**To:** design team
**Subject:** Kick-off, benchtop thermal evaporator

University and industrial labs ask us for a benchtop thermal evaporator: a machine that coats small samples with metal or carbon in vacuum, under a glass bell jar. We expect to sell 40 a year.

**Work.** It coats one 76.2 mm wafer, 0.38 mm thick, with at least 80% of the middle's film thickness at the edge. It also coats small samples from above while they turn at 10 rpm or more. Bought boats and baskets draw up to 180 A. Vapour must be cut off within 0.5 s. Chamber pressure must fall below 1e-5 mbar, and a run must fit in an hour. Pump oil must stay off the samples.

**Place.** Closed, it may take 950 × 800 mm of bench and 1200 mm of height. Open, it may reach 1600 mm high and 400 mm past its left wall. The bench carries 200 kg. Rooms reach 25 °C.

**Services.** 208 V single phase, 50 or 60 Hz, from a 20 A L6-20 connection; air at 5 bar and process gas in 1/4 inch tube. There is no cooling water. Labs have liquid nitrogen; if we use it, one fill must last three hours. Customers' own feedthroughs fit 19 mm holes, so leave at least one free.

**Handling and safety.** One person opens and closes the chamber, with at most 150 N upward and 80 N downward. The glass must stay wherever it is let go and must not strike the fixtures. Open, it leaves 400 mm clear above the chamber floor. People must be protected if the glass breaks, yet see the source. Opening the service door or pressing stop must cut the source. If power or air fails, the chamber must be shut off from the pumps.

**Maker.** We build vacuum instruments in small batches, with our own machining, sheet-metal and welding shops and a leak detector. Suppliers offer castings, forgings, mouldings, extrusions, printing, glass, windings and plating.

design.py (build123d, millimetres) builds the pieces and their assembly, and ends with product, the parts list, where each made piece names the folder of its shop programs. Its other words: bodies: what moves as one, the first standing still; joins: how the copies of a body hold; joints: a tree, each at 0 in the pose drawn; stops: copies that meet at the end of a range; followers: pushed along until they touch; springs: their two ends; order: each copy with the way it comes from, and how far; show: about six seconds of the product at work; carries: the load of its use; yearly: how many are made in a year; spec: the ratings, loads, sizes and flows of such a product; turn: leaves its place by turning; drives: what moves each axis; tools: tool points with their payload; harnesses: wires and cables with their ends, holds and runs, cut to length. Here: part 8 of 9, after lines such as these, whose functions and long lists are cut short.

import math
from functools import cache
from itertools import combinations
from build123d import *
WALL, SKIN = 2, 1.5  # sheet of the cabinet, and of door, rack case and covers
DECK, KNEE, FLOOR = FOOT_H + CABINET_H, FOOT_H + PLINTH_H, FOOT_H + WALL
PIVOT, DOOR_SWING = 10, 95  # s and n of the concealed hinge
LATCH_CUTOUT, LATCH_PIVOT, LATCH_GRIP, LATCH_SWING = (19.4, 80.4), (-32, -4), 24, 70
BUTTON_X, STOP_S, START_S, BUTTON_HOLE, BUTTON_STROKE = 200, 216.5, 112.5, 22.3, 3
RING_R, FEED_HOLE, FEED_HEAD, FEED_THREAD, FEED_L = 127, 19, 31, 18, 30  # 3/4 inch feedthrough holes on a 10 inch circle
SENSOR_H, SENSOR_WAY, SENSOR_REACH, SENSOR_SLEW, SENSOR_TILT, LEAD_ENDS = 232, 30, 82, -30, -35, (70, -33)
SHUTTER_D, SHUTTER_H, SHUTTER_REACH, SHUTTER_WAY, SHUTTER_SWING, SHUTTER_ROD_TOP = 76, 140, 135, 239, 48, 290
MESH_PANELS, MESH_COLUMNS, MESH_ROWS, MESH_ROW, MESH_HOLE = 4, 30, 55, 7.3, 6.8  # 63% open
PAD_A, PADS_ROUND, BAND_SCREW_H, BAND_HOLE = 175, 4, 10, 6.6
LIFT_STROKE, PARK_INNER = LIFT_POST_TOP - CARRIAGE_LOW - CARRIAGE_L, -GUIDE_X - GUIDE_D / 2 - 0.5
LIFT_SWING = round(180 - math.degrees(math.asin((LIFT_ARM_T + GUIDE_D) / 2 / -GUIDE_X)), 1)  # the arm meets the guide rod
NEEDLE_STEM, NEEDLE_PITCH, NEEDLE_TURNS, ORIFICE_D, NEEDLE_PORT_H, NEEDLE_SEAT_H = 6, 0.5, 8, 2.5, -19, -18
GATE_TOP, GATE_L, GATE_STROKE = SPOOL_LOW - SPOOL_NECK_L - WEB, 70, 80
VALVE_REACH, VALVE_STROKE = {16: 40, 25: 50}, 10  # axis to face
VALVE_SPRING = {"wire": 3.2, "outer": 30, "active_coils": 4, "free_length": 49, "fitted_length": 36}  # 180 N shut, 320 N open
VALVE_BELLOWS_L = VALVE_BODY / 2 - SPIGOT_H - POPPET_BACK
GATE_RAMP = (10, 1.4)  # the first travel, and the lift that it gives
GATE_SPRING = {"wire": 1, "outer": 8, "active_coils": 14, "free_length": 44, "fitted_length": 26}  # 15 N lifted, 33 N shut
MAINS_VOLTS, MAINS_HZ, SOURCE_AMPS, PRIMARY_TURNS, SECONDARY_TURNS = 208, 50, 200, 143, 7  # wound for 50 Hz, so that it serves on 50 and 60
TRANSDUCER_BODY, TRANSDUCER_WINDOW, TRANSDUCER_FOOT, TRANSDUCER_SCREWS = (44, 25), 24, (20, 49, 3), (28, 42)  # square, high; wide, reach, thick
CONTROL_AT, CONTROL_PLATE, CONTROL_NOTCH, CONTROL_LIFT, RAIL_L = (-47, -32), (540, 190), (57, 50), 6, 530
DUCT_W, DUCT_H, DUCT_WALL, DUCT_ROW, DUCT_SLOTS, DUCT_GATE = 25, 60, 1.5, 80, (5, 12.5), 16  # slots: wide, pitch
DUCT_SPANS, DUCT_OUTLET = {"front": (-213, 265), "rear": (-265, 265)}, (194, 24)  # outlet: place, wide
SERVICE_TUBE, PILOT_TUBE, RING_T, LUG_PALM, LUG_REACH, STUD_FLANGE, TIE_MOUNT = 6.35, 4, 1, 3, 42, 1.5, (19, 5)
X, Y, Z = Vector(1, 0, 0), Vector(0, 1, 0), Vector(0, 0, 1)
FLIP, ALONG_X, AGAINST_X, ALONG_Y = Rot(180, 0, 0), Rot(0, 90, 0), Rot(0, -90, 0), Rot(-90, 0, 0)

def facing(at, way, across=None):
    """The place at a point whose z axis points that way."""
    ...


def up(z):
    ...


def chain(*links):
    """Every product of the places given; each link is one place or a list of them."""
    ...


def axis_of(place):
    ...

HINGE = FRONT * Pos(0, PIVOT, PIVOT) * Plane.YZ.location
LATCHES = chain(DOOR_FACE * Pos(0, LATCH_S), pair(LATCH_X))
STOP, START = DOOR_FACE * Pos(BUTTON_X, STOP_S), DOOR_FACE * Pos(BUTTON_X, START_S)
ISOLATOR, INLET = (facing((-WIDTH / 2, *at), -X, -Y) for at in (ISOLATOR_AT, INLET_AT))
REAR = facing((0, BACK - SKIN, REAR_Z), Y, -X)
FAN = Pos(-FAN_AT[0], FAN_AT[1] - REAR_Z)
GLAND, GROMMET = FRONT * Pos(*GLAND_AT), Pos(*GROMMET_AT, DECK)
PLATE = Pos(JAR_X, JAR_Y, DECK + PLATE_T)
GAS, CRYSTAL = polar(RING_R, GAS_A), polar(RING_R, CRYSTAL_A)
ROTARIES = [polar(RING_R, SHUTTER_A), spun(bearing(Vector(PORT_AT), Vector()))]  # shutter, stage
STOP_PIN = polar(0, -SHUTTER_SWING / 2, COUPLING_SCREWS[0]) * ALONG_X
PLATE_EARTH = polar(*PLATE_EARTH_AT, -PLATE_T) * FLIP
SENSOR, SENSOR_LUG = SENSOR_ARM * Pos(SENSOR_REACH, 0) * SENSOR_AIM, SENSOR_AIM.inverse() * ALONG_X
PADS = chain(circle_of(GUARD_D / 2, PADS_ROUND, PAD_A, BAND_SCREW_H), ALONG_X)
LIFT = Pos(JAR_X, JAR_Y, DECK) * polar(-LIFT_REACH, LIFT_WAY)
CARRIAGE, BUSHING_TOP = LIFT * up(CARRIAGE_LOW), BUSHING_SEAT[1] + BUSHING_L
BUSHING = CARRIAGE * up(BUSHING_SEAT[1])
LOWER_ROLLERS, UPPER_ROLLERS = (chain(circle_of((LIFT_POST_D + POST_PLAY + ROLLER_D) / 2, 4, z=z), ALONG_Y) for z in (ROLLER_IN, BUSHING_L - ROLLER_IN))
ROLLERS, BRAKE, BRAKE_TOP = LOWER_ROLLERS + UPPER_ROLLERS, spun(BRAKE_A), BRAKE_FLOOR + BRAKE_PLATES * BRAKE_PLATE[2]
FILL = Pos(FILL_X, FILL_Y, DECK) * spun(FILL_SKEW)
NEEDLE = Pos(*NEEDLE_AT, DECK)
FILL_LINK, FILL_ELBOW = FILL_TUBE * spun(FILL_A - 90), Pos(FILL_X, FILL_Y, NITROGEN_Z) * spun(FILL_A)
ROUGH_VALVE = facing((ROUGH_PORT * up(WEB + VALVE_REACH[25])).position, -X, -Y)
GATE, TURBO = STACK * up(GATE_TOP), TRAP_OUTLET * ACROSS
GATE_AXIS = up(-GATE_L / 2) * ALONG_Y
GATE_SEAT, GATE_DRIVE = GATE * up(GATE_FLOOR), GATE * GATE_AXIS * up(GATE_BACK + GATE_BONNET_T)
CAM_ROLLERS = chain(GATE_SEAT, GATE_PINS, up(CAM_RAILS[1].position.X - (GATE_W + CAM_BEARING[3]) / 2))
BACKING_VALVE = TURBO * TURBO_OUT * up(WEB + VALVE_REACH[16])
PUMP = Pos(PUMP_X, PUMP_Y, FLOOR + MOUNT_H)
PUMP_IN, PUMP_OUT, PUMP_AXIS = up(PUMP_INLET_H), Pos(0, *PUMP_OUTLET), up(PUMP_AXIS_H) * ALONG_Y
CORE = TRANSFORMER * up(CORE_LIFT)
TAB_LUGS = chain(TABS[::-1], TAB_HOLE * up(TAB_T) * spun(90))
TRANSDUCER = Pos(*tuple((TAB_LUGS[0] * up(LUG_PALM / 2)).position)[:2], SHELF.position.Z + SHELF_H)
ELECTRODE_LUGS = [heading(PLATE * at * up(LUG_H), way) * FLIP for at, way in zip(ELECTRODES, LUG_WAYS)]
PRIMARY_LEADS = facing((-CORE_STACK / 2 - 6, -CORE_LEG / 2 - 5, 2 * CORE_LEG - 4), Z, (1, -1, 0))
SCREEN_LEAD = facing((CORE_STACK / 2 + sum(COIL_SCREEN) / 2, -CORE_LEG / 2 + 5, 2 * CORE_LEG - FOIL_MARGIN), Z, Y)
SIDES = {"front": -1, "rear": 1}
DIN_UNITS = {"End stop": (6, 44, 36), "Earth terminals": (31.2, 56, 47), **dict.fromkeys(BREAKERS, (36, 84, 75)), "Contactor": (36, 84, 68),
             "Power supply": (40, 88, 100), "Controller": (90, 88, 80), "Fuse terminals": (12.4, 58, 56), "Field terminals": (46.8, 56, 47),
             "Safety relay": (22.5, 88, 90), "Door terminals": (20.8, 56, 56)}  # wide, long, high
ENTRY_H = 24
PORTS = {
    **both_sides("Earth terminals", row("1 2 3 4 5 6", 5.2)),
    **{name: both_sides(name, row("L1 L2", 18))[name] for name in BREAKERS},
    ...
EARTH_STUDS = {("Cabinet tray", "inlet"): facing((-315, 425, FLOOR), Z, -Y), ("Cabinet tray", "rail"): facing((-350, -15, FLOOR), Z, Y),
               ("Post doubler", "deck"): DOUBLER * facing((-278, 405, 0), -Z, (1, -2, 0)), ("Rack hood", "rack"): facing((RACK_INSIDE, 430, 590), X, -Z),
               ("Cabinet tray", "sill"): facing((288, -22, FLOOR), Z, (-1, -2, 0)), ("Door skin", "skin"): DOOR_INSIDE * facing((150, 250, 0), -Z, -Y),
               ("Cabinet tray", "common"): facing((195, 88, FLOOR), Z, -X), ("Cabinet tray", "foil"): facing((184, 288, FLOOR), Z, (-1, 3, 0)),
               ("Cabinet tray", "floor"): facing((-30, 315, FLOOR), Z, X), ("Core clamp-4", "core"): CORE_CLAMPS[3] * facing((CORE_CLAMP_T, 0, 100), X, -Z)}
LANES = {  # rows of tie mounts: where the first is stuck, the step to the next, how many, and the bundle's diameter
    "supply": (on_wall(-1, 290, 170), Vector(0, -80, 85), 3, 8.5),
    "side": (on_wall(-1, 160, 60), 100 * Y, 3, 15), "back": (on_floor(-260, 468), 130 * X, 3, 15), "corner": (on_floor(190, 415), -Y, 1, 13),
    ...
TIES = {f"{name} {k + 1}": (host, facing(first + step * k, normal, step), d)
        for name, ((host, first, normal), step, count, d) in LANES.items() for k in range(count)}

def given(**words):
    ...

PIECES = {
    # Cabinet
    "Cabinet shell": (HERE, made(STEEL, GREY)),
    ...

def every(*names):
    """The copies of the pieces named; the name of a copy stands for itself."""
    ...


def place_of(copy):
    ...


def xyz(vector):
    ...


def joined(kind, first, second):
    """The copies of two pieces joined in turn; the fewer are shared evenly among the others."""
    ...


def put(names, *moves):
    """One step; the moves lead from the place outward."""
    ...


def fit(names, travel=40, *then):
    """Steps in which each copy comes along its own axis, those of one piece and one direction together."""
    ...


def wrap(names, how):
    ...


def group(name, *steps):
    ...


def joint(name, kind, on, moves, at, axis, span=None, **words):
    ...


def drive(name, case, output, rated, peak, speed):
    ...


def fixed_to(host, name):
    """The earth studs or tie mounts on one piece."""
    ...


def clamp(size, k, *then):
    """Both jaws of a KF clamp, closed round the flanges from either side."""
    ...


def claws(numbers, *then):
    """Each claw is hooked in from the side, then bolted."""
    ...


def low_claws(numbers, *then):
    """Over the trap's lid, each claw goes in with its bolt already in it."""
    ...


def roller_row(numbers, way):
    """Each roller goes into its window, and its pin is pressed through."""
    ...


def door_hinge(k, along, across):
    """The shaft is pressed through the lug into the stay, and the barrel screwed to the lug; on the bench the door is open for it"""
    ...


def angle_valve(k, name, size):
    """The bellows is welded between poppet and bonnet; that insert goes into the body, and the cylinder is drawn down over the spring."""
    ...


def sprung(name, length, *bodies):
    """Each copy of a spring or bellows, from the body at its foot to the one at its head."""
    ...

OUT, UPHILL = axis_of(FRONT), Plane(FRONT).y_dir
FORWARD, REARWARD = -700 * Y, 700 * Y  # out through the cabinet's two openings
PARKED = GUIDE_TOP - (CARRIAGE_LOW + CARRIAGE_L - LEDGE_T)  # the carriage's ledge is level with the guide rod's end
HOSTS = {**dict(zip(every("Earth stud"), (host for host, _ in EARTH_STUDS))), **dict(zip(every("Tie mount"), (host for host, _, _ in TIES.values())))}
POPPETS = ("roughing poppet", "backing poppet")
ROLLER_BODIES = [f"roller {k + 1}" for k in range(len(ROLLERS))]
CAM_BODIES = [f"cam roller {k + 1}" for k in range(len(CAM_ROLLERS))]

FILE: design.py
BASEPLATE_STEPS = [
    *(group(f"shaft {k}", put(f"Rotary shaft-{k}"), put(f"Shaft seal-{2 * k - 1}", -60 * Z), put(f"Shaft seal-{2 * k}", -60 * Z)) for k in (1, 2)),
    group("coupling", put("Coupling-1"), *fit("Shutter stop pin")),
    group("baseplate", put("Baseplate"), *fit("Feedthrough seal, Rotary body", 80), put("Drive bracket", -60 * Z),
          *(put(f"Rotary nut-{k + 1}", -20 * Z, -45 * Plane(at).x_dir) for k, at in enumerate(ROTARIES)),
          put("@coupling", -50 * axis_of(ROTARIES[0] * STOP_PIN)), put("Coupling-2", -45 * Plane(ROTARIES[1]).x_dir),
          put("@shaft 1", 80 * Z), put("@shaft 2", 80 * Z),
          put("Shutter actuator, Actuator shaft", -60 * Z), put("Stage motor, Stage motor shaft", -60 * Z), *fit("Shaft set screw, Motor set screw", 15),
          *(put(copy, 12 * Z, -45 * Plane(place_of(copy)).x_dir) for copy in every("Drive screw")),
          *fit("Blank plug, Insulator, Electrode seal, Electrode, Gas feedthrough, Crystal feedthrough, Feedthrough nut, Insulating washer, Electrode nut", 80),
          *fit("Lug nut-1, Lug nut-2, Stud nut-1, Stud nut-2, Fitting seal, Gas fitting, Gas inlet fitting", 80)),
    put("@baseplate", 160 * Z), *fit("Baseplate washer, Baseplate screw, Electrode lug, Lug nut-3, Lug nut-4", 60, FORWARD), *fit("Tab lug", 25, REARWARD),
    put("Tab washer-1, Tab washer-3", -25 * X, REARWARD), *fit("Tab bolt", 25, REARWARD),
    put("Tab washer-2, Tab washer-4", 30 * X, REARWARD), *fit("Tab nut", 30, REARWARD),
    group("gas line", put("Needle valve"), *fit("Gas line"), put("Gas valve", 30 * Y)), put("@gas line", -60 * Z, FORWARD), *fit("Panel nut, Needle knob", 60)]

VALVE_STEPS = [
    *angle_valve(1, "roughing valve", 25), *angle_valve(2, "backing valve", 16),
    *(group(rail.lower(), put(rail), *fit(", ".join(glide for glide, host, _ in joined("press", "Rail glide", "Cam rail") if host == rail)))
      for rail in every("Cam rail")),
    group("gate carriage", put("Gate"), *fit("Gate pin, Gate spring"),
          *(put(f"Cam bearing-{k + 1}, Cam roller-{k + 1}", 20 * axis_of(at)) for k, at in enumerate(CAM_ROLLERS)),
          put("@cam rail-1", -20 * X), put("@cam rail-2", 20 * X), *fit("Crosshead, Crosshead screw")),
    group("gate drive", put("Gate bonnet"), *fit("Rod seal-2, Rod bush-2, Rod seal-1, Rod bush-1, Gate bonnet seal", -40),
          put("Gate cylinder, Gate piston", 140 * Y), *fit("Rod end", -40)),
    group("gate seat", put("Seat plate"), *fit("Gate stop, Stop sleeve, Seat seal, Housing seal")),
    group("gate valve", put("Gate housing"), put("@gate drive", 140 * Y), *fit("Cylinder bolt", 160), put("@gate carriage", -60 * Z), put("@gate seat", -60 * Z),
          *fit("Housing screw", 60), *(step for host in ("Gate housing", "Seat plate", "Gate cylinder") for step in fit(fixed_to(host, "Tie mount"))))]

VACUUM_STEPS = [
    group("pot", put("Pot lid"), *fit("Pot fill tube, Boil off tube", 60), *fit("Trap pot, Pot floor", -60)),
    group("trap lid", put("Trap lid"), *fit("Trap neck-1, Trap flange, Chimney, Chimney cap"), put("@pot", -140 * Z)),
    group("trap", put("Trap body"), *fit("Trap neck-2, Outlet flange", 60), put("Trap floor", -20 * Z), put("@trap lid", 100 * Z),
          *fit("Tube union, ISO63 ring-2")),
    group("spool", put("Spool body"),
          *fit("KF25 stub-1, KF16 stub-1, Roughing pipe, KF25 stub-2, KF16 stub-2, Spool flange"), put("Spool neck", -40 * Z),
          *fit("ISO100 ring, KF25 ring-1, KF25 ring-2, KF16 ring-1, KF16 ring-2"), *fit("Vacuum switch", -30), *clamp(16, 2),
          put("@roughing valve", 20 * Y), *clamp(25, 2), *fit("KF25 ring-3")),
    put("@spool", -6 * Z, 15 * (X - Y), -100 * Z, FORWARD), *claws((1, 2), -100 * Z, REARWARD), *claws((3, 4), -20 * Z, FORWARD),
    put("ISO63 ring-1", -30 * Z, FORWARD), put("@gate valve", -20 * Z, FORWARD),
    put("Gate bolt-1, Gate bolt-2", 26 * Z, 15 * X, REARWARD), put("Gate bolt-3, Gate bolt-4", 26 * Z, FORWARD),
    *fit("Vacuum gauge", -30, -30 * Z, FORWARD), *clamp(25, 1, -52 * Z, 35 * X - 11 * Z, 15 * X, REARWARD),
    put("@trap", -4 * Z, -186 * Y, 95 * Z, FORWARD), *low_claws((5, 6), REARWARD), *low_claws((7, 8), FORWARD),
    put("Boil off pipe", 19 * Z, 20 * X, REARWARD),
    group("foreline", put("Foreline block"), *fit("KF25 stub-3, KF25 stub-4, KF16 stub-3, KF16 stub-4, KF25 ring-4, KF16 ring-5, KF16 ring-6"),
          *fit("Foreline gauge", -30), *clamp(16, 6)),
    *fit("KF25 ring-5, KF25 ring-6", 20, FORWARD), put("@foreline", 8 * Z, FORWARD), *clamp(25, 5, -100 * X, FORWARD),
    put("Mist filter", 8 * Z, FORWARD), *clamp(25, 6, -100 * X, FORWARD),
    group("turbo", put("Turbo pump, Turbo rotor"), *fit("ISO63 ring-3, KF16 ring-3"), put("@backing valve", 30 * Z), *clamp(16, 3), *fit("KF16 ring-4")),
    put("@turbo", 6 * X, 68 * Z, FORWARD), *claws((9, 10), -20 * Y, 120 * Z, FORWARD), *claws((11, 12), 20 * Y, 130 * Z, FORWARD),
    *fit("Vent valve", -30, FORWARD), *clamp(16, 1, -40 * Z, FORWARD),
    wrap("Roughing hose", "threaded"), *clamp(25, 3, -60 * Z, REARWARD), *clamp(25, 4, -60 * Z, -100 * X, REARWARD),
    wrap("Backing hose", "threaded"), *clamp(16, 4, FORWARD), *clamp(16, 5, -60 * Z, REARWARD),
    wrap("Exhaust hose", "threaded"),
    wrap("Hose clip", "opened")]  # the clips are closed rings, slid onto the hoses beforehand and pinched in place

CONTROL_STEPS = [
    group("controls", put("Control plate"), *fit("Rail nut, DIN rail, Front duct, Rear duct, Rail screw"),
          *(put(copy, RAIL_L * X) for copy in sorted(every(*DIN_UNITS), key=lambda copy: place_of(copy).position.X)), *fit("Front duct cover")),
    *fit("Plate spacer", 120, FORWARD), put("@controls", 92 * Z, -25 * Y, 30 * X, FORWARD), *fit("Control screw", 120, FORWARD),
    put("Isolator", 60 * X, FORWARD), *fit("Isolator bezel, Isolator screw, Isolator legend", 60), put("Isolator handle, Hasp button", -60 * X),
    *fit("Door switch, Switch screw, Door seal", 60),
    group("transducer", put("Transducer bracket"), *fit("Transducer nut, Current transducer, Transducer screw")),
    put("@transducer", -20 * X, REARWARD), *fit("Bracket screw", 30, REARWARD)]

FILL_STEPS = [
    put("Fill link", 19 * Z, 20 * X, -40 * Z, FORWARD), put("Fill elbow", 30 * Plane(FILL_ELBOW).x_dir, -30 * Z, FORWARD),
    group("fill line", put("Fill pipe"), put("Funnel socket", 30 * Plane(FILL).y_dir), *fit("Funnel"),
          {**put("Fill insulation"), "along": "Fill pipe-1"}),  # slit, laid round the pipe and glued shut
    put("@fill line", 200 * Z), *fit("Collar set screw", 20), wrap("Foam tie, Foam strap", "tied"),
    wrap("Fill link sleeve, Boil off sleeve", "opened"), wrap("Union lagging, Elbow lagging", "wound")]

FIXTURE_STEPS = [
    *fit("Stage spindle, Shutter rod, Socket set screw, Spindle set screw", 20),
    group("screen", put("Screen rim"), *fit("Port screen, Screen tab")), put("@screen", 60 * Z),
    group("shield", put("Shield"), put("Spindle bush, Shield leg", -40 * Z), *fit("Bush screw, Shield washer, Shield screw, Shield nut")),
    put("@shield", 320 * Z),
    *fit("Leg screw, Fixture rod, Post nut, Source post, Gas tube", 60),
    *(step for k in (1, 2) for step in (group(f"bar {k}", put(f"Source bar-{k}"), *fit(f"Bar bolt-{2 * k - 1}, Bar bolt-{2 * k}")), put(f"@bar {k}", 260 * Z))),
    *fit("Boat, Source jaw, Wing screw"),
    group("blade", put("Shutter blade"), *fit("Shutter hub")),
    group("shutter", put("Shutter collar"), *fit("Shutter arm"), put("@blade", 40 * axis_of(place_of("Shutter arm-1"))), *fit("Hub set screw")),
    put("@shutter", 220 * Z), *fit("Shutter set screw", 20),
    group("sensor", put("Sensor collar"), *fit("Sensor arm"), *fit("Sensor nut", -20),
          put("Sensor head, Sensor crystal", 20 * axis_of(place_of("Sensor arm-1")))),
    put("@sensor", 140 * Z), *fit("Sensor set screw", 20), *fit("Lead plug", 20), *fit("Head plug", -20),
    group("platen", put("Platen"), *fit("Platen stem"), *fit("Wafer, Wafer clip", -20), *fit("Clip screw"),
          *fit("Substrate arm, Stem collar, Stem set screw, Stem thumb screw", 70)),
    put("@platen", 100 * Z), *fit("Spare arm, Arm thumb screw")]

JAR_STEPS = [
    *(group(body, put(f"Lift roller-{k + 1}"), *fit(f"Needle cage-{k + 1}", 10)) for k, body in enumerate(ROLLER_BODIES)),
    group("lower bushing", put("Lower bushing"), *roller_row(range(len(LOWER_ROLLERS)), -15 * Z)),
    group("bushing", put("Lift bushing"), *roller_row(range(len(LOWER_ROLLERS), len(ROLLERS)), 15 * Z), *fit("Release screw"), *fit("Brake spring", -30)),
    group("carriage", put("Carriage"), put("Lift arm", 40 * Plane(LIFT).x_dir), put("@lower bushing", 70 * Z),
          *(put(copy, 70 * Z) for copy in every("Brake plate")), put("@bushing", 70 * Z), *fit("Circlip", 70),
          put("Guard spine", 40 * Plane(LIFT).x_dir), *fit("Lift arm screw")),
    group("glass", put("Bell jar"), put("Window film", 20 * Y, -340 * Z)),
    *(group(f"shoe {k + 1}", put(f"Jar shoe-{k + 1}"), put(f"Jar pad-{k + 1}", -20 * axis_of(at))) for k, at in enumerate(PADS)),
    group("lid", put("Guard lid"), put("Lid doubler", -40 * Z), *fit("Lid spacer, Lid mesh, Lid mesh screw, Lid mesh nut")),
    group("guard", put("Guard band"), *fit("Guard hoop"), *(put(copy, 450 * Z) for copy in every("Guard mesh")), put("@lid", 40 * Z),
          *fit("Handle washer, Mesh washer, Guard handle, Handle screw"),
          put("@carriage", -40 * Plane(LIFT).x_dir), *fit("Spine screw, Hoop screw"), wrap("Hoop liner", "wound"), put("@glass", -480 * Z),
          *(put(f"@shoe {k + 1}", -60 * Z) for k in range(PADS_ROUND)), *fit("Pad screw"), put("Jar gasket", -40 * Z)),
    put("@guard", 620 * Z), group("guide", put("Lift cap"), *fit("Keeper pin"), put("Guide rod", -60 * Z)),
    put("@guide", 680 * Z), *fit("Cap screw, Guide set screw")]

RACK_STEPS = [
    group("rack", put("Rack hood"), put("Rack side", 40 * X), put("Rack front", -40 * Y),
          put("Rack rail-1, Rack rail-2", 520 * Y), put("Rack rail-3, Rack rail-4", 60 * Y),
          *(step for name in ("Earth stud", "Tie mount") for step in fit(fixed_to("Rack hood", name), 60, REARWARD))),
    put("@rack", 60 * Z, 320 * X), put("Rack bolt-1, Rack bolt-3", 40 * Z, 40 * X, FORWARD), put("Rack bolt-2, Rack bolt-4", 40 * Z, -40 * X, FORWARD),
    put("Monitor, Monitor keypad, Monitor display", -300 * Y)]

WIRING_STEPS = [
    put("Earth nut-1", 130 * Z, 80 * X, REARWARD), put("Earth nut-2, Earth nut-5", 130 * Z, FORWARD), put("Earth nut-3", -100 * Z, 50 * X, REARWARD),
    *fit("Earth nut-4", 60, REARWARD), *fit("Earth screw", 100, REARWARD), put("Rear duct cover", 60 * Z, FORWARD),
    *fit("Earth nut-7", 130, FORWARD), *fit("Earth nut-8, Earth nut-9", 200, REARWARD), *fit("Earth nut-10", 60, REARWARD)]

COVER_STEPS = [
    group("door", put("Door skin"), put("Door cheek, Door stay", -140 * OUT),
          *(step for name in ("Earth stud", "Tie mount") for step in fit(fixed_to("Door skin", name), 70)),
          *(put(f"Latch housing-{k}, Latch lever-{k}", 40 * OUT) for k in (1, 2)),
          put("Touchscreen, Screen glass", 70 * OUT), *fit("Screen clamp, Screen screw", 20, -100 * OUT), *fit("Jack screw", 100),
          *fit("Nameplate base, Nameplate, Stop legend"),
          put("Stop button, Stop mushroom", 40 * OUT), put("Start button, Start cap", 40 * OUT),
          *fit("Contact block, Door magnet", -70), *fit("Earth nut-6", 70)),
    put("@door", 30 * UPHILL, 48 * UPHILL + 16 * OUT, 200 * OUT),
    *door_hinge(1, 30 * X, -525 * X), *door_hinge(2, -30 * X, 100 * X),
    *fit("Blank panel, Panel washer, Panel screw, Rack back, Rack back screw"),
    group("rear panel", put("Rear panel"), put("Fan frame, Fan impeller", -40 * Y), *fit("Fan guard, Fan screw")),
    put("@rear panel", 80 * Y), *fit("Rear screw")]

# Each bellows is also welded at its other end, to the poppet; that end is listed under "springs"
WELDS = [("Cabinet shell", "Cabinet tray"), ("Floor rib", "Cabinet tray"), ("Hinge lug", "Cabinet tray"), ("Latch keeper", "Cabinet tray"),
         ("Post doubler", "Cabinet shell"), ("Post doubler", "Cabinet tray"), ("Door cheek", "Door skin"), ("Door stay", "Door skin"),
         ("Rack side", "Rack hood"), ("Rack front", "Rack hood"), ("Rack front", "Rack side"),
         ("Rack rail-1", "Rack hood"), ("Rack rail-2", "Rack side"), ("Rack rail-3", "Rack side"), ("Rack rail-4", "Rack hood"),
         ("Guard mesh", "Guard band"), ("Guard mesh", "Guard lid"), ("Guard hoop", "Guard band"), ("Lift arm", "Carriage"),
         ("Keeper pin", "Lift cap"), ("Keeper pin", "Guide rod"), ("Sill gusset", "Cabinet tray"), ("Gutter", "Cabinet tray"), ("Lid doubler", "Guard lid"),
         ("Shutter arm", "Shutter collar"), ("Sensor arm", "Sensor collar"),  # a tack locks each thread
         *((f"Guard mesh-{k + 1}", f"Guard mesh-{(k + 1) % MESH_PANELS + 1}") for k in range(MESH_PANELS)),
         ("Screen tab", "Screen rim"), ("Shutter hub", "Shutter blade"), ("Funnel socket", "Fill pipe"), ("Funnel", "Funnel socket"),
         ("Pot lid", "Trap pot"), ("Pot floor", "Trap pot"), ("Pot fill tube", "Pot lid"), ("Boil off tube", "Pot lid"),
         ("Pot fill tube", "Chimney cap-1"), ("Boil off tube", "Chimney cap-2"), ("Chimney cap", "Chimney"), ("Chimney", "Trap lid"),
         ("Trap flange", "Trap neck-1"), ("Trap neck-1", "Trap lid"), ("Outlet flange", "Trap neck-2"),
         *((name, "Trap body") for name in ("Trap lid", "Trap floor", "Trap neck-2")),
         *((name, "Spool body") for name in ("Spool flange", "Spool neck", "Roughing pipe", "KF25 stub-1", "KF16 stub-1")),
         ("KF25 stub-2", "Roughing pipe"), ("KF16 stub-2", "Roughing pipe"),
         *((name, "Foreline block") for name in ("KF25 stub-3", "KF25 stub-4", "KF16 stub-3", "KF16 stub-4")),
         ("KF25 valve stub", "Roughing valve body"), ("KF16 valve stub", "Backing valve body"), ("Valve bellows", "Valve bonnet"),
         *((copy, HOSTS[copy]) for copy in every("Earth stud"))]  # TIG; the mesh is spot welded, and the bellows' end plates by laser
# Seals, gasket, hoses and sleeve are stretched on; the lead plug has a bayonet and the head plug a thread
PRESSED = [("Rear nut", "Cabinet tray"), ("Floor nut", "Cabinet tray"), ("Transformer nut", "Cabinet tray"), ("Standoff", "Board bracket"),
           ("Deck nut", "Cabinet shell"), ("Hinge pin", "Door stay"), ("Lift bushing", "Carriage"), ("Shutter stop pin", "Coupling-1"),
           ("Stem guide", "Valve bonnet"), ("Poppet seal", "Poppet"), ("Seat seal", "Seat plate"), ("Gate stop", "Seat plate"), ("Gate pin", "Gate"),
           ("Jar gasket", "Bell jar"), ("Platen stem", "Platen"), ("Lead plug", "Crystal feedthrough"), ("Head plug", "Sensor head"),
           ("Exhaust hose", "Mist filter"), ("Exhaust hose", "Exhaust union"), ("Drain hose", "Drain elbow"), ("Drain hose", "Drain union"),
           *((pin, "Lower bushing" if k < len(LOWER_ROLLERS) else "Lift bushing") for k, pin in enumerate(every("Roller pin"))), ("Lower bushing", "Carriage"),
           ("Transducer nut", "Transducer bracket"), ("Rail glide", "Cam rail"), ("Cam bearing", "Gate pin"), ("Stop sleeve", "Gate stop"),
           ("Boil off sleeve", "Boil off pipe"), ("Fill link sleeve", "Fill link"), ("Union lagging", "Chimney"), ("Elbow lagging", "Fill pipe")]
GLUED = [("Nameplate base", "Door skin"), ("Nameplate", "Nameplate base"), ("Door magnet", "Door skin"), ("Isolator legend", "Isolator bezel"),
         ("Window film", "Bell jar"), ("Fill insulation", "Fill pipe"), ("Primary winding", "Coil former"), ("Coil barrier", "Primary winding"),
         ("Secondary winding", "Screen wrap"), ("Coil former", "Core"), ("Thermal cut-out", "Secondary winding"), ("Door seal", "Cabinet tray"),
         ("Jar pad", "Jar shoe"), ("Hoop liner", "Guard hoop"), ("Coil screen", "Coil barrier"), ("Screen wrap", "Coil screen"),
         ("Rod end", "Gate piston"),  # locking compound
         ("Lift post", "Lift foot"),  # retaining compound, against turning
         *((copy, HOSTS[copy]) for copy in every("Tie mount"))]
KF_MATES = {25: [("KF25 stub-1", "Vacuum gauge"), ("KF25 stub-2", "KF25 valve stub-2"), ("KF25 valve stub-1", "Roughing hose"),
                 ("KF25 stub-3", "Roughing hose"),
                 ("Vane pump", "KF25 stub-4"), ("Vane pump", "Mist filter")],
            16: [("KF16 stub-1", "Vent valve"), ("KF16 stub-2", "Vacuum switch"), ("Turbo pump", "KF16 valve stub-1"), ("KF16 valve stub-2", "Backing hose"),
                 ("KF16 stub-3", "Backing hose"), ("KF16 stub-4", "Foreline gauge")]}

SWAGED = [("Gas fitting-1", "Gas tube"), ("Fill elbow", "Fill link"), ("Fill elbow", "Fill pipe"), ("Gas inlet fitting", "Gas valve"),  # the ferrules
          ("Needle valve", "Gas line"), ("Gas valve", "Gas line"),
          ("Tube union-1", "Pot fill tube"), ("Tube union-1", "Fill link"), ("Tube union-2", "Boil off tube"), ("Tube union-2", "Boil off pipe")]
SNAPPED = [("Latch housing", "Door skin"), ("Circlip", "Carriage"), ("Front duct cover", "Front duct"), ("Rear duct cover", "Rear duct")]
CLAMPED = [("Source jaw", "Boat"), *((f"Source bar-{k}", f"Source post-{k}") for k in (1, 2)),
           ("Hose clip", "Exhaust hose"), ("Drain clip", "Drain hose"), *((name, "DIN rail") for name in DIN_UNITS),
           *((f"KF{size} clamp-{k + 1}", name) for size, mates in KF_MATES.items() for k, both in enumerate(mates) for name in both)]


# ---------------------------------------------------------------- wiring and hoses

def end(copy, by, at, **words):
    """An end at a place in the product, z the way the wire leaves."""
    return given(on=copy, by=by, at=xyz(at.position), out=xyz(axis_of(at)), row=xyz(Plane(at).x_dir), **words)


def plug(copy, key, **words):
    """The end that goes into a port of a bought unit."""
    kind, at, pins = PORTS[copy.rpartition("-")[0]][key]
    at = place_of(copy) * at
    return end(copy, "fitting" if "fitting" in kind else kind, at, pins={name: xyz((at * pin).position) for name, pin in (pins or {}).items()}, **words)


def ring(copy, d, at, **words):
    """A ring lug on the face at that place, z along the stud; the wire leaves along x."""
    return end(copy, f"ring M{d}", at * facing((0, 0, 0), X, Z), **words)


def earth(name):
    k = [stud_name for _, stud_name in EARTH_STUDS].index(name)
    return {name: ring(f"Earth stud-{k + 1}", 5, place_of(f"Earth stud-{k + 1}") * up(STUD_FLANGE))}


def breakout(at, along):
    return {"at": xyz(at), "along": xyz(along)}


def strip(at, along):
    return {"by": "strip", **breakout(at, along)}


def tie(name):
    _, at, d = TIES[name]
    return {"tie": f"Tie mount-{list(TIES).index(name) + 1}", **breakout((at * up(TIE_MOUNT[1] + d / 2)).position, Plane(at).x_dir)}


def run(start, stop, length, *points, **words):
    return {"via": [start, length, *(list(point) for point in points), stop], **words}


def harness(name, after, ends, runs, holds=None, **contents):
    ties = {stop: tie(stop) for way in runs for stop in (way["via"][0], way["via"][-1]) if stop in TIES}
    return given(name=name, after=after, ends=ends, holds={**(holds or {}), **ties}, runs=runs, **contents)


def line(name, kind, d, after, start, stop, *runs, **words):
    """A single hose or ready-made cable, from end a to end b."""
    return harness(name, after, {"a": start, "b": stop}, list(runs), cables=[{"kind": kind, "d": d, "from": "a", "to": "b", **words}])


def pilot_hose(station, way, copy, key, *runs):
    return line(f"{station.capitalize()} {way} air", "PU hose 4x2.5", PILOT_TUBE, WIRED, plug("Pilot valves-1", f"{station} {way}"), plug(copy, key), *runs)


def union(copy):
    return end(copy, "fitting", place_of(copy) * up(-20) * FLIP)


def links(net, size, amps, *pins):
    """Wires from pin to pin; two that meet at a terminal share a twin ferrule."""
    return [[net, a, b, size, amps] for a, b in zip(pins, pins[1:])]


def both_poles(circuit, mm2, amps, *units):
    return [wire for pole, colour in POLE_COLOURS.items()
            for wire in links(f"{circuit}{pole}", f"{mm2} mm2 {colour}", amps, *(f"{name}.{pole}" for name in units))]


def stripped(kind, d, mm2, jacket_end, unit_end, *cores):
    """A cable whose jacket ends at the duct, and its cores, which go on to their terminals; a core is net, the unit's pin, colour, amps, terminal."""
    cable = {"kind": f"{len(cores)}x{mm2} {kind}", "d": d, "from": jacket_end, "to": unit_end,
             "cores": [[net, f"{unit_end}{pin}", pin, colour, amps] for net, pin, colour, amps, _ in cores]}
    return cable, [[net, f"{jacket_end}.{unit_end}{pin}", terminal, f"{mm2} mm2 {colour}", amps] for net, pin, colour, amps, terminal in cores]


def mains_cable(circuit, d, mm2, amps, source, earth_pin, unit_end, pins=("L1", "L2", "PE")):
    return stripped("cable", d, mm2, "mains", unit_end,
                    *((f"{circuit}{pole}", pin, colour, amps, f"{source}.{pole}") for pin, (pole, colour) in zip(pins, POLE_COLOURS.items())),
                    ("PE", pins[2], "green-yellow", 0, f"pe.{earth_pin}"))


def source_cable(k, lead):
    """From a secondary tab to the lug between an electrode's two nuts."""
    mouth = Pos(LUG_REACH, 0, LUG_PALM / 2)
    ends = {"tab": ring(f"Secondary tab-{3 - k}", 8, TAB_LUGS[k - 1] * mouth, drawn=f"Tab lug-{k}"),
            "electrode": ring(f"Electrode-{k}", 12, ELECTRODE_LUGS[k - 1] * mouth, drawn=f"Electrode lug-{k}")}
    return harness(f"Source cable {k}", f"Tab lug-{k}", ends, [lead], wires=links(f"BOAT{k}", "70 mm2 silicone black", SOURCE_AMPS, "tab.1", "electrode.1"))


def rail_ends(side, *tags):
    return {tag: plug("Controller-1", tag) if tag in PORTS["Controller"] else plug(RAIL_TAGS[tag], side) for tag in tags}


def in_duct(side, x):
    return Vector(x, CONTROL_AT[1] + SIDES[side] * DUCT_ROW, FLOOR + CONTROL_LIFT + WALL + ENTRY_H)


def trunk(side, ends, *dead_ends):
    """The breakouts and runs of a bundle along a duct, with a branch to each end; at a dead end the bundle itself turns out of the duct."""
    spots = {tag: in_duct(side, words["at"][0]) for tag, words in ends.items()}
    branch = {tag: round((spots[tag] - Vector(words["at"])).length) - FERRULE for tag, words in ends.items()}
    runs, duct = [], {"dressed": True, "in": f"{side.capitalize()} duct-1"}
    for a, b in zip(spots, list(spots)[1:]):
        a, b = (b, a) if a in dead_ends else (a, b)
        span = round((spots[b] - spots[a]).length, 1)
        last = duct if spots[b].X < CONTROL_AT[0] + DUCT_SPANS[side][1] else {"dressed": True}  # past the duct's open end
        runs.append(run(f"at {a}", b, span + branch[b] - DUCT_TURN, xyz(spots[b]), **last) if b in dead_ends else run(f"at {a}", f"at {b}", span, **duct))
    tags = [tag for tag in ends if tag not in dead_ends]
    return {f"at {tag}": breakout(spots[tag], X) for tag in tags}, runs + [run(f"at {tag}", tag, branch[tag], dressed=True) for tag in tags]


def tied(lane, **words):
    """The straight runs along a row of tie mounts."""
    _, step, count, _ = LANES[lane]
    return [run(f"{lane} {k}", f"{lane} {k + 1}", round(step.length + 0.5, 1), **words) for k in range(1, count)]


def cables_and_wires(cables, *wires):
    return {"cables": [cable for cable, _ in cables], "wires": [*wires, *(core for _, cores in cables for core in cores)]}


FERRULE, DUCT_TURN = 4, 3  # taken off a wire's way by its ferrule, and by the bend out of a duct
WIRED = "Monitor-1"  # the cabinet is wired once the rack stands on it
POLE_COLOURS = {"L1": "black", "L2": "red"}
OUTPUT_AMPS, WATCH_AMPS = 1.1, 0.02  # all of the controller's outputs; each channel of the safety relay
RAIL_TAGS = {"pe": "Earth terminals-1", "q0": "Main breaker-1", "q3": "Control breaker-1", "k1": "Contactor-1", "q1": "Source breaker-1",
             "q2": "Pump breaker-1", "k2": "Contactor-2", "k3": "Contactor-3", "psu": "Power supply-1", "plc": "Controller-1",
             "k0": "Safety relay-1", "fuse": "Fuse terminals-1", "field": "Field terminals-1", "door": "Door terminals-1"}
PLUS, MINUS, WATCH, EARTH = "0.5 mm2 blue", "0.5 mm2 white", "0.25 mm2 blue", "4 mm2 green-yellow"

PANEL_ENDS = rail_ends("front", "q0", "q3", "k1", "q1", "q2", "k2", "k3", "psu", "k0", "plc", "fuse", "field", "door")
PANEL_HOLDS, PANEL_RUNS = trunk("front", PANEL_ENDS, "q0", "door")
PANEL_WIRES = [  # every single core is rated 600 V, since mains and 24 V share the duct under the contactors
    *both_poles(2, 4, 14, "q0", "q3", "k1"), *both_poles(5, 1.5, 9.8, "q1", "k2"), *both_poles(6, 1.5, 3.2, "q2", "k3"),
    *links("PSU+", "1.5 mm2 blue", 4.6, "psu.P1", "fuse.1"), *links("PSU+", "1.5 mm2 blue", 2.5, "psu.P2", "fuse.2"),
    *links("0V", "1.5 mm2 white", 7, "psu.M2", "field.4"),
    *links("0V", MINUS, 0.6, "psu.M1", "k3.A2", "k2.A2", "k1.A2"),
    *links("+24V", PLUS, 0.8, "field.1", "plc.LP", "k0.A1"), *links("0V", MINUS, 1.2, "field.5", "plc.M"),
    *links("+24V", PLUS, 0.4, "field.2", "door.1"), *links("0V", MINUS, 0.4, "field.6", "door.2"),
    *links("+24V", PLUS, OUTPUT_AMPS, "field.3", "k0.23"), *links("+24V", PLUS, 0.2, "field.3", "k0.13"), *links("0V", MINUS, 0.1, "field.7", "k0.A2"),
    *(wire for k, net in enumerate(("S11", "S12", "S21", "S22", "S33")) for wire in links(net, PLUS, WATCH_AMPS, f"k0.{net}", f"door.{k + 3}")),
    *links("RESET", PLUS, WATCH_AMPS, "door.8", "k1.21"), *links("K1_OFF", PLUS, WATCH_AMPS, "k1.22", "k2.21"),
    *links("K2_OFF", PLUS, WATCH_AMPS, "k2.22", "k3.21"), *links("S34", PLUS, WATCH_AMPS, "k3.22", "k0.S34"),
    *links("HELD", PLUS, 0.2, "plc.I0", "k0.14", "k1.A1"), *links("RUN", PLUS, OUTPUT_AMPS, "k0.24", "plc.QP"),
    *links("SOURCE", PLUS, 0.2, "field.8", "k2.A1"), *links("PUMP", PLUS, 0.2, "plc.Q0", "k3.A1")]

MAINS_ENDS = rail_ends("rear", "pe", "q0", "q3", "k1", "q1", "q2", "k2", "k3", "psu")
MAINS_HOLDS, MAINS_RUNS = trunk("rear", MAINS_ENDS, "psu")
MAINS_CABLES = [mains_cable(7, 7.1, 1.5, 9.8, "k2", 3, "thyristor"), mains_cable(8, 7.1, 1.5, 3.2, "k3", 4, "pump", "123"),
                mains_cable(4, 6, 0.75, 0.1, "q3", 5, "monitor", "123")]

FIELD_ENDS = rail_ends("rear", "k0", "X1", "X2", "X3", "X4", "fuse", "field")
FIELD_HOLDS, FIELD_RUNS = trunk("rear", FIELD_ENDS, "k0")
FIELD_CABLES = [
    stripped("cable", 5, 0.25, "low", "pilots", ("SHUTTER", "1", "brown", 0.04, "X1.1"), ("ROUGHING", "2", "green", 0.04, "X1.2"),
             ("GATE", "3", "yellow", 0.04, "X1.3"), ("BACKING", "4", "grey", 0.04, "X1.4"), ("0V", "9", "white", 0.16, "X1.5")),
    stripped("cable", 5, 0.5, "low", "motor", ("STAGE", "1", "brown", 0.2, "X1.6"), ("0V", "2", "white", 0.2, "X1.7")),
    stripped("cable", 4.6, 0.25, "low", "gate", ("+24V", "1", "brown", 0.02, "X2.1"), ("0V", "3", "blue", 0.02, "X2.2"),
             ("GATE_OPEN", "4", "black", 0.01, "X2.3"), ("GATE_SHUT", "2", "white", 0.01, "X2.4")),
    stripped("cable", 6.4, 0.75, "low", "turbo", ("TURBO+", "1", "brown", 4.6, "fuse.1"), ("0V", "2", "white", 4.6, "field.4"),
             ("START", "3", "green", 0.01, "X2.5"), ("AT_SPEED", "4", "yellow", 0.01, "X2.6")),
    stripped("cable", 4, 0.25, "low", "J1", ("+24V", "1", "brown", 0.03, "X2.7"), ("0V", "2", "white", 0.03, "X3.1")),
    stripped("screened cable", 4.5, 0.25, "low", "J2", ("DEMAND", "1", "brown", 0.001, "X3.2"), ("0V", "2", "white", 0.001, "X3.3")),
    stripped("cable", 5, 0.5, "low", "fan", ("+24V", "1", "brown", 0.25, "field.2"), ("0V", "2", "white", 0.25, "field.5")),
    stripped("silicone cable", 4.6, 0.5, "low", "cutout", ("HEAT", "1", "brown", 0.2, "X3.6"), ("COOL", "2", "white", 0.2, "field.9")),
    stripped("screened cable", 4.8, 0.25, "low", "amps", ("+24V", "1", "brown", 0.03, "X2.8"), ("0V", "3", "blue", 0.03, "X2.9"),
             ("CURRENT", "4", "black", 0.001, "X2.10")),
    stripped("cable", 4, 0.25, "low", "pressure", ("+24V", "1", "brown", 0.01, "X1.8"), ("AIR", "4", "black", 0.01, "X1.9")),
    stripped("cable", 4.6, 0.25, "high", "interlock", ("S31", "1", "brown", WATCH_AMPS, "k0.S31"), ("S32", "2", "white", WATCH_AMPS, "k0.S32"),
             ("S41", "3", "blue", WATCH_AMPS, "k0.S41"), ("S42", "4", "black", WATCH_AMPS, "k0.S42")),
    stripped("cable", 4, 0.25, "low", "shutoff", ("GAS", "4", "black", 0.1, "X3.8"), ("0V", "3", "blue", 0.1, "X3.9")),
    stripped("screened cable", 4.8, 0.25, "high", "foreline", ("+24V", "1", "brown", 0.04, "X4.8"), ("0V", "3", "blue", 0.04, "X4.9"),
             ("FORELINE", "4", "black", 0.001, "X4.10")),
    stripped("cable", 4, 0.25, "high", "vent", ("VENT", "4", "black", 0.2, "X3.4"), ("0V", "3", "blue", 0.2, "X3.5")),
    stripped("cable", 4, 0.25, "high", "switch", ("COOL", "1", "brown", 0.2, "field.9"), ("SOURCE", "4", "black", 0.2, "field.8")),
    stripped("screened cable", 5.3, 0.25, "high", "gauge", ("+24V", "1", "brown", 0.35, "X3.7"), ("0V", "3", "blue", 0.35, "X4.1"),
             ("PRESSURE", "4", "black", 0.001, "X4.2"), ("0V", "2", "white", 0.001, "X4.3")),
    stripped("screened cable", 5.3, 0.25, "high", "monitor", ("RATE", "1", "green", 0.001, "X4.4"), ("0V", "2", "white", 0.001, "X4.5"),
             ("+24V", "6", "brown", 0.01, "X4.6"), ("THICKNESS", "7", "yellow", 0.01, "X4.7"))]

HARNESSES = [
    harness("Panel", "End stop-2", PANEL_ENDS, PANEL_RUNS, PANEL_HOLDS, wires=PANEL_WIRES),
    harness("Supply", WIRED, {"plug": plug("Power inlet-1", "wires"), "isolator": plug("Isolator-1", "line"), **earth("inlet")},
            [run("plug", "supply 1", 150, (-330, 355, 112), cover="ties"), *tied("supply"), run("supply 3", "isolator", 150, (-352, 72, 368), cover="ties"),
             run("plug", "inlet", 110, (-315, 380, 70))],
            wires=[*both_poles("", 4, 14, "plug", "isolator"), *links("PE", EARTH, 0, "plug.PE", "inlet.1")]),
    harness("Mains", WIRED,
            {**MAINS_ENDS, "isolator": plug("Isolator-1", "load"), **earth("rail"), **earth("rack"), "mains": strip((-378.5, 110, 60), Y),
             "thyristor": plug("Thyristor-1", "line"), "pump": plug("Vane pump-1", "mains"), "monitor": plug("Monitor-1", "mains")},
            [*MAINS_RUNS, run("at pe", "mouth", 57.4), run("mouth", "isolator", 180, cover="ties"), run("mouth", "rail", 73),
             run("mouth", "mains", 95, cover="ties"),
             run("mains", "side 1", 51), *tied("side"), run("side 3", "back 1", 205, (-355, 450, 58), cover="ties"), *tied("back"),
             run("back 2", "thyristor", 210, (-5, 440, 90)), run("back 3", "corner 1", 230, (140, 470, 43), cover="ties"),
             run("corner 1", "pump", 225, (174, 375, 120)),
             run("corner 1", "cord 1", 570, (195, 340, 130), (196, 336, 412), cover="ties"), run("cord 1", "rack", 74),
             *tied("cord"), run("cord 3", "monitor", 275)],
            {**MAINS_HOLDS, "mouth": breakout(in_duct("rear", -318), X)},
            **cables_and_wires(MAINS_CABLES, *both_poles(1, 4, 14, "isolator", "q0"), *both_poles(3, 4, 13, "k1", "q1", "q2"),
                               *both_poles(4, 0.75, 1.3, "q3", "psu"),
                               *links("PE", EARTH, 0, "rail.1", "pe.1"), *links("PE", EARTH, 0, "pe.2", "rack.1"),
                               *links("PE", "0.75 mm2 green-yellow", 0, "pe.6", "psu.PE"))),
    harness("Field", WIRED,
            {**FIELD_ENDS, "low": strip((147, 85, 60), (0, 1, -0.25)), "high": strip((245, 35, 57), (1, -0.6, -0.25)),
             "pilots": plug("Pilot valves-1", "coils"), "motor": plug("Stage motor-1", "motor"), "gate": plug("Gate cylinder-1", "switches"),
             "turbo": plug("Turbo drive-1", "supply"), **{ref: {"board": "Signal board-1", "ref": ref} for ref in ("J1", "J2")},
             "fan": plug("Fan frame-1", "motor"), "amps": plug("Current transducer-1", "signal"),
             "interlock": plug("Door switch-1", "contact"), "vent": plug("Vent valve-1", "coil"), "switch": plug("Vacuum switch-1", "contact"),
             "cutout": plug("Thermal cut-out-1", "contact"), "gauge": plug("Vacuum gauge-1", "signal"),
             "monitor": plug("Monitor-1", "relay", fitted_in_place=True), "pressure": plug("Air reservoir-1", "switch"),
             "shutoff": plug("Gas valve-1", "coil", keyed="labels"), "foreline": plug("Foreline gauge-1", "signal"), **earth("common")},
            [*FIELD_RUNS, run("at X4", "low", 38, dressed=True), run("low", "outlet 1", 70),
             run("outlet 1", "cross 1", 158, cover="ties"), *tied("cross", cover="ties"),
             run("cross 2", "gate", 170), run("cross 2", "pilots", 90), run("cross 2", "turbo", 200), run("cross 2", "pressure", 260, (-185, 255, 120)),
             run("at X4", "common", 78, (154, 72, 62)), run("brow 1", "foreline", 120),
             run("cross 2", "stage 1", 330, (-160, 325, 200), (-158, 315, 262), cover="ties"), run("stage 1", "motor", 85),
             run("stage 1", "shutoff", 200, (-215, 205, 305)),
             run("cross 2", "board 1", 130, cover="ties"), run("board 1", "J1", 160, (-168, 440, 85)),
             run("board 1", "J2", 180, (-172, 400, 105), (-164, 435, 105)),
             run("board 1", "fan", 265, (-240, 395, 65), (-275, 440, 70), (-245, 470, 75)),
             run("outlet 1", "coil 1", 111), run("coil 1", "cutout", 300, (165, 300, 160), (155, 335, 225)),
             run("coil 1", "amps", 345, (158, 295, 170), (140, 360, 262)),
             run("at field", "high", 60), run("high", "foot 1", 74), run("foot 1", "riser 1", 125, cover="ties"), *tied("riser", cover="ties"),
             run("riser 2", "interlock", 85), run("riser 2", "brow 1", 195, (370, 35, 350), cover="ties"),
             run("brow 1", "vent 1", 141), run("vent 1", "vent", 210),
             run("brow 1", "deck 1", 175, cover="ties"), run("deck 1", "gauge", 240, (165, 270, 358)),
             run("deck 1", "switch", 335, (170, 290, 345)), *tied("deck"),
             run("deck 2", "relay 1", 255, (192, 295, 380), (190, 321, 412)), *tied("relay"), run("relay 3", "monitor", 185)],
            FIELD_HOLDS, **cables_and_wires(FIELD_CABLES, *links("+24V", PLUS, 2.5, "fuse.2", "field.1"),
                                            *links("0V>PE", "1.5 mm2 green-yellow", 0, "field.6", "common.1"))),
    harness("Door", "Hinge pin-2",
            {"door": plug("Door terminals-1", "rear"), "plc": plug("Controller-1", "data", fitted_in_place=True), "screen": plug("Touchscreen-1", "supply"),
             "data": plug("Touchscreen-1", "data"), "stop": plug("Contact block-1", "contact"), "start": plug("Contact block-2", "contact"),
             **earth("sill"), **earth("skin")},
            [run("door", "gland", 175, (238, 18, 76), (246, -10, 88), cover="ties"), run("plc", "gland", 120), run("sill", "gland", 120),
             run("gland", "skin 1", 170, xyz((GLAND * up(16)).position), cover="braid"), run("skin 1", "start", 60), run("skin 1", "screen", 85), *tied("skin"),
             run("skin 2", "skin", 85), run("skin 2", "data", 75), run("skin 2", "stop", 80)],
            {"gland": {"by": "Door gland-1", **breakout((GLAND * up(-22)).position, OUT)}},
            wires=[*links("+24V", PLUS, 0.4, "door.1", "screen.1"), *links("0V", MINUS, 0.4, "door.2", "screen.2"),
                   *(wire for k, net in enumerate(("S11", "S12", "S21", "S22")) for wire in links(net, WATCH, WATCH_AMPS, f"door.{k + 3}", f"stop.{k + 1}")),
                   *links("S33", WATCH, WATCH_AMPS, "door.7", "start.1"), *links("RESET", WATCH, WATCH_AMPS, "start.2", "door.8"),
                   *links("PE", "2.5 mm2 flex green-yellow", 0, "sill.1", "skin.1")],
            cables=[{"kind": "Cat6 slim patch cable", "d": 4, "from": "plc", "to": "data"}]),
    harness("Baseplate earth", "Earth screw-1", {**earth("deck"), "plate": ring("Earth screw-1", 6, PLATE * PLATE_EARTH)},
            [run("deck", "plate", 86, (-250, 357, 397))],
            wires=links("PE", EARTH, 0, "deck.1", "plate.1")),
    harness("Primary leads", WIRED, {"coil": end("Primary winding-1", "lead", CORE * PRIMARY_LEADS, pitch=6), "thyristor": plug("Thyristor-1", "load")},
            [run("coil", "thyristor", 210, (35, 325, 200), (0, 330, 190), cover="sleeve")],
            wires=[[f"T{k}", f"coil.{k}", f"thyristor.T{k}", "1.5 mm2 black", 9.8] for k in (1, 2)]),
    harness("Screen earth", WIRED, {"coil": end("Coil screen-1", "lead", CORE * SCREEN_LEAD), **earth("foil")},
            [run("coil", "foil", 210, (160, 343, 178), (172, 338, 110))], wires=links("PE", "1.5 mm2 green-yellow", 0, "coil.1", "foil.1")),
    harness("Core earth", WIRED, {**earth("core"), **earth("floor")}, [run("core", "floor", 120, (22, 305, 75))],
            wires=links("PE", "2.5 mm2 green-yellow", 0, "core.1", "floor.1")),
    harness("Current loop", WIRED, {"J3": {"board": "Signal board-1", "ref": "J3"}, "thyristor": plug("Thyristor-1", "control")},
            [run("J3", "thyristor", 120, (-172, 435, 65), (-168, 390, 85), cover="twisted")],
            wires=[["LOOP+", "J3.1", "thyristor.1", PLUS, 0.02], ["LOOP-", "J3.2", "thyristor.2", MINUS, 0.02]]),
    source_cable(1, run("tab", "electrode", 230, xyz((TRANSDUCER * up(TRANSDUCER_BODY[1])).position), (28, 380, 345), (-10, 335, 388))),
    source_cable(2, run("tab", "electrode", 220, (15, 350, 335), (0, 305, 386))),
    line("Turbo cable", "turbo pump cable", 7, WIRED, plug("Turbo drive-1", "pump"), plug("Turbo pump-1", "motor"),
         run("a", "rotor 1", 345, (-300, 160, 215), (-220, 225, 222)), run("rotor 1", "b", 315, (60, 262, 188)), amps=3),
    line("Sensor lead", "grey coax", 2.4, "Head plug-1", end("Crystal feedthrough-1", "BNC", PLATE * CRYSTAL * up(LEAD_ENDS[0]), drawn="Lead plug-1"),
         end("Sensor head-1", "SMA", PLATE * SENSOR * up(LEAD_ENDS[1]) * FLIP, drawn="Head plug-1"), run("a", "b", 160)),
    line("Crystal cable", "coax", 5, WIRED, end("Crystal feedthrough-1", "BNC", PLATE * CRYSTAL * up(-FEED_L - 14) * FLIP),
         plug("Oscillator-1", "crystal", keyed="labels"),
         run("a", "b", 165, (-222, 58, 298))),
    line("Oscillator cable", "coax", 5, WIRED, plug("Oscillator-1", "monitor", keyed="labels"), plug("Monitor-1", "sensor"),
         run("a", "front 1", 200, (-245, 12, 305)), *tied("front"), run("front 3", "middle 1", 158), *tied("middle"),
         run("middle 2", "coax 1", 290, (160, 305, 380), (181, 333, 412)), *tied("coax"), run("coax 3", "b", 145, (150, 320, 810))),
    line("Air supply", "PU hose 1/4 inch", SERVICE_TUBE, WIRED, union("Service union-1"), plug("Air reservoir-1", "in"), run("a", "b", 360)),
    line("Stored air", "PU hose 1/4 inch", SERVICE_TUBE, WIRED, plug("Air reservoir-1", "out"), plug("Pilot valves-1", "air"),
         run("a", "b", 245, (-300, 190, 160))),
    pilot_hose("gate", "open", "Gate cylinder-1", "open", run("a", "b", 225)),
    pilot_hose("gate", "shut", "Gate cylinder-1", "shut", run("a", "b", 265)),
    pilot_hose("shutter", "open", "Shutter actuator-1", "open", run("a", "b", 375, (-240, 385, 350))),
    pilot_hose("shutter", "shut", "Shutter actuator-1", "shut", run("a", "b", 345, (-235, 385, 325))),
    pilot_hose("roughing", "open", "Air fitting-1", "air", run("a", "pilot 1", 265), run("pilot 1", "b", 95)),
    pilot_hose("backing", "open", "Air fitting-2", "air", run("a", "air 1", 195), run("air 1", "b", 345, (110, 262, 240))),
    line("Gas supply", "PFA hose 1/4 inch", SERVICE_TUBE, WIRED, union("Service union-2"), plug("Needle valve-1", "in"),
         run("a", "gas 1", 145), *tied("gas"), run("gas 2", "needle 1", 185), *tied("needle"), run("needle 2", "b", 130))]


product = {
    "name": "Benchtop thermal evaporator",
    "yearly": 40,
    "pieces": {name: words if "bought" in words else {"folder": name.lower().replace(" ", "_"), **words} for name, (_, words) in PIECES.items()},
    "bodies": {
        "frame": every("Cabinet tray"),
        "jar": every("Carriage", "Lift bushing", "Lower bushing", "Brake plate", "Brake spring", "Release screw", "Roller pin", "Needle cage", "Circlip",
                     "Lift arm", "Lift arm screw", "Guard spine", "Spine screw", "Hoop screw", "Hoop liner", "Mesh washer",
                     "Guard band", "Guard lid", "Guard mesh", "Guard handle", "Handle washer", "Handle screw", "Guard hoop", "Lid doubler", "Pad screw",
                     "Lid mesh", "Lid spacer", "Lid mesh screw", "Lid mesh nut",
                     "Jar shoe", "Jar pad", "Bell jar", "Jar gasket", "Window film"),
        **{body: [copy] for body, copy in zip(ROLLER_BODIES, every("Lift roller"))},
        "door": every("Door skin", "Door cheek", "Door stay", "Hinge pin", "Latch housing", "Touchscreen", "Screen glass", "Screen clamp", "Screen screw",
                      "Jack screw", "Nameplate base", "Nameplate", "Stop legend", "Stop button", "Start button", "Contact block", "Door magnet", "Earth nut-6",
                      *(copy for copy, host in HOSTS.items() if host == "Door skin")),
        "left latch": ["Latch lever-1"], "right latch": ["Latch lever-2"], "stop": every("Stop mushroom"), "start": every("Start cap"),
        "isolator": every("Isolator handle", "Hasp button"), "needle": every("Needle knob"),
        "shutter": every("Rotary shaft-1", "Shaft seal-1", "Shaft seal-2", "Socket set screw-1", "Coupling-1",
                         "Shutter stop pin", "Shaft set screw-1", "Motor set screw-1",
                         "Actuator shaft", "Shutter rod", "Shutter collar", "Shutter set screw", "Shutter arm",
                         "Shutter hub", "Hub set screw", "Shutter blade"),
        "stage": every("Rotary shaft-2", "Shaft seal-3", "Shaft seal-4", "Socket set screw-2", "Coupling-2", "Shaft set screw-2", "Motor set screw-2",
                       "Stage motor shaft", "Stage spindle", "Spindle set screw"),
        "gate carriage": every("Crosshead", "Crosshead screw", "Cam rail", "Rail glide", "Gate spring", "Rod end", "Gate piston"),
        "gate": every("Gate", "Gate pin", "Cam bearing"),
        **{body: [copy] for body, copy in zip(CAM_BODIES, every("Cam roller"))},
        **{body: [f"{name}-{k + 1}" for name in ("Poppet", "Poppet seal", "Seal retainer", "Retainer screw", "Stem seal", "Valve piston", "Piston seal")]
           for k, body in enumerate(POPPETS)},
        "turbo rotor": every("Turbo rotor"), "vane rotor": every("Vane rotor"), "impeller": every("Fan impeller")},
    "joins": [join for kind, pairs in (("weld", WELDS), ("press", PRESSED), ("glue", GLUED), ("clamp", CLAMPED), ("crimp", SWAGED),
                                       ("tie", [("Foam tie", "Fill insulation"), ("Foam strap", "Fill insulation")]),
                                       ("solder", [("Secondary tab", "Secondary winding")]),
                                       ("snap", SNAPPED), ("rests", [("Screen rim", "Baseplate")]))
              for both in pairs for join in joined(kind, *both)],
    "joints": [
        # Let go at any height, the brake plates cock on the post and hold the jar; swung aside, the carriage also rests on the guide rod's end
        joint("lift", "turn-slide", "frame", "jar", CARRIAGE, Z, {"slide": [0, LIFT_STROKE], "turn": [0, LIFT_SWING]}, after={"lift.slide": PARKED},
              holds_by=every("Brake plate-1", "Lift post")),
        *(joint(body, "hinge", "jar", body, at, axis_of(at)) for body, at in zip(ROLLER_BODIES, chain(BUSHING, ROLLERS))),
        joint("door", "hinge", "frame", "door", HINGE, X, [0, DOOR_SWING], after={"left latch": LATCH_SWING, "right latch": LATCH_SWING},
              holds_by=["Torque hinge-1", "Hinge pin-1"]),
        *(joint(name, "hinge", "door", name, at * Pos(0, *LATCH_PIVOT), X, [0, LATCH_SWING], holds_by=[f"Latch housing-{k}", f"Latch lever-{k}"])
          for k, name, at in zip((1, 2), ("left latch", "right latch"), LATCHES)),
        joint("stop", "slide", "door", "stop", STOP, -OUT, [0, BUTTON_STROKE], holds_by=every("Stop button", "Stop mushroom")),
        joint("start", "slide", "door", "start", START, -OUT, [0, BUTTON_STROKE], holds_by=every("Start button", "Start cap")),
        joint("isolator", "hinge", "frame", "isolator", ISOLATOR, -X, [0, 90], holds_by=every("Isolator bezel", "Isolator handle")),
        joint("needle", "screw", "frame", "needle", NEEDLE, Z, [0, 360 * NEEDLE_TURNS], pitch=NEEDLE_PITCH, holds_by=every("Needle valve", "Needle knob")),
        joint("shutter", "hinge", "frame", "shutter", PLATE * ROTARIES[0], Z, [0, SHUTTER_SWING]),
        joint("stage", "hinge", "frame", "stage", PLATE, Z),
        joint("gate", "slide", "frame", "gate carriage", GATE * GATE_AXIS, Y, [0, GATE_STROKE]),
        joint("gate lift", "slide", "gate carriage", "gate", GATE_SEAT, Vector(0, -GATE_RAMP[0], GATE_RAMP[1]).normalized(),
              [0, round(math.hypot(*GATE_RAMP), 2)]),
        *(joint(body, "hinge", "gate", body, at, axis_of(at)) for body, at in zip(CAM_BODIES, CAM_ROLLERS)),
        joint("roughing", "slide", "frame", "roughing poppet", ROUGH_VALVE, axis_of(ROUGH_VALVE), [0, VALVE_STROKE]),
        joint("backing", "slide", "frame", "backing poppet", BACKING_VALVE, axis_of(BACKING_VALVE), [0, VALVE_STROKE]),
        joint("turbo", "hinge", "frame", "turbo rotor", TURBO, axis_of(TURBO)),
        joint("vane pump", "hinge", "frame", "vane rotor", PUMP * PUMP_AXIS, Y),
        joint("fan", "hinge", "frame", "impeller", REAR * FAN, Y)],
    "stops": [{"joint": "lift.slide", "at": 0, "between": every("Jar gasket", "Baseplate")},
              {"joint": "lift.slide", "at": LIFT_STROKE, "between": every("Carriage", "Lift cap")},
              {"joint": "lift.turn", "at": LIFT_SWING, "between": every("Lift arm", "Guide rod")},
              {"joint": "door", "at": DOOR_SWING, "between": every("Door stay-1", "Cabinet tray")},
              *({"joint": "shutter", "at": angle, "between": every("Shutter stop pin", "Drive bracket-1")} for angle in (0, SHUTTER_SWING))],
    # The springs keep the gate at its stops until the slots have lifted it off the seat
    "followers": [{"joint": "gate lift", "between": every("Gate", "Stop sleeve-1"), "toward": 1}],
    "springs": [*sprung("Gate spring", GATE_SPRING["fitted_length"], *2 * [("gate", "gate carriage")]),
                *sprung("Valve spring", VALVE_SPRING["fitted_length"], *((body, "frame") for body in POPPETS)),
                *sprung("Valve bellows", VALVE_BELLOWS_L, *((body, "frame") for body in POPPETS))],
    "drives": [drive("shutter", "Shutter actuator", "Actuator shaft", 0.7, 0.7, 200),
               drive("stage", "Stage motor", "Stage motor shaft", 0.6, 1.5, 120),
               drive("gate", "Gate cylinder", "Gate piston", 570, 620, 60),  # 40 mm bore at 5 bar
               drive("roughing", "Valve cylinder-1", "Valve piston-1", 260, 400, 50),  # 590 N at 5 bar, less the spring
               drive("backing", "Valve cylinder-2", "Valve piston-2", 260, 400, 50),
               drive("turbo", "Turbo pump", "Turbo rotor", 0.011, 0.02, 480000),  # 80,000 rpm
               drive("vane pump", "Vane pump", "Vane rotor", 2.4, 5, 10440),  # 1740 rpm
               drive("fan", "Fan frame", "Fan impeller", 0.012, 0.025, 16200)],
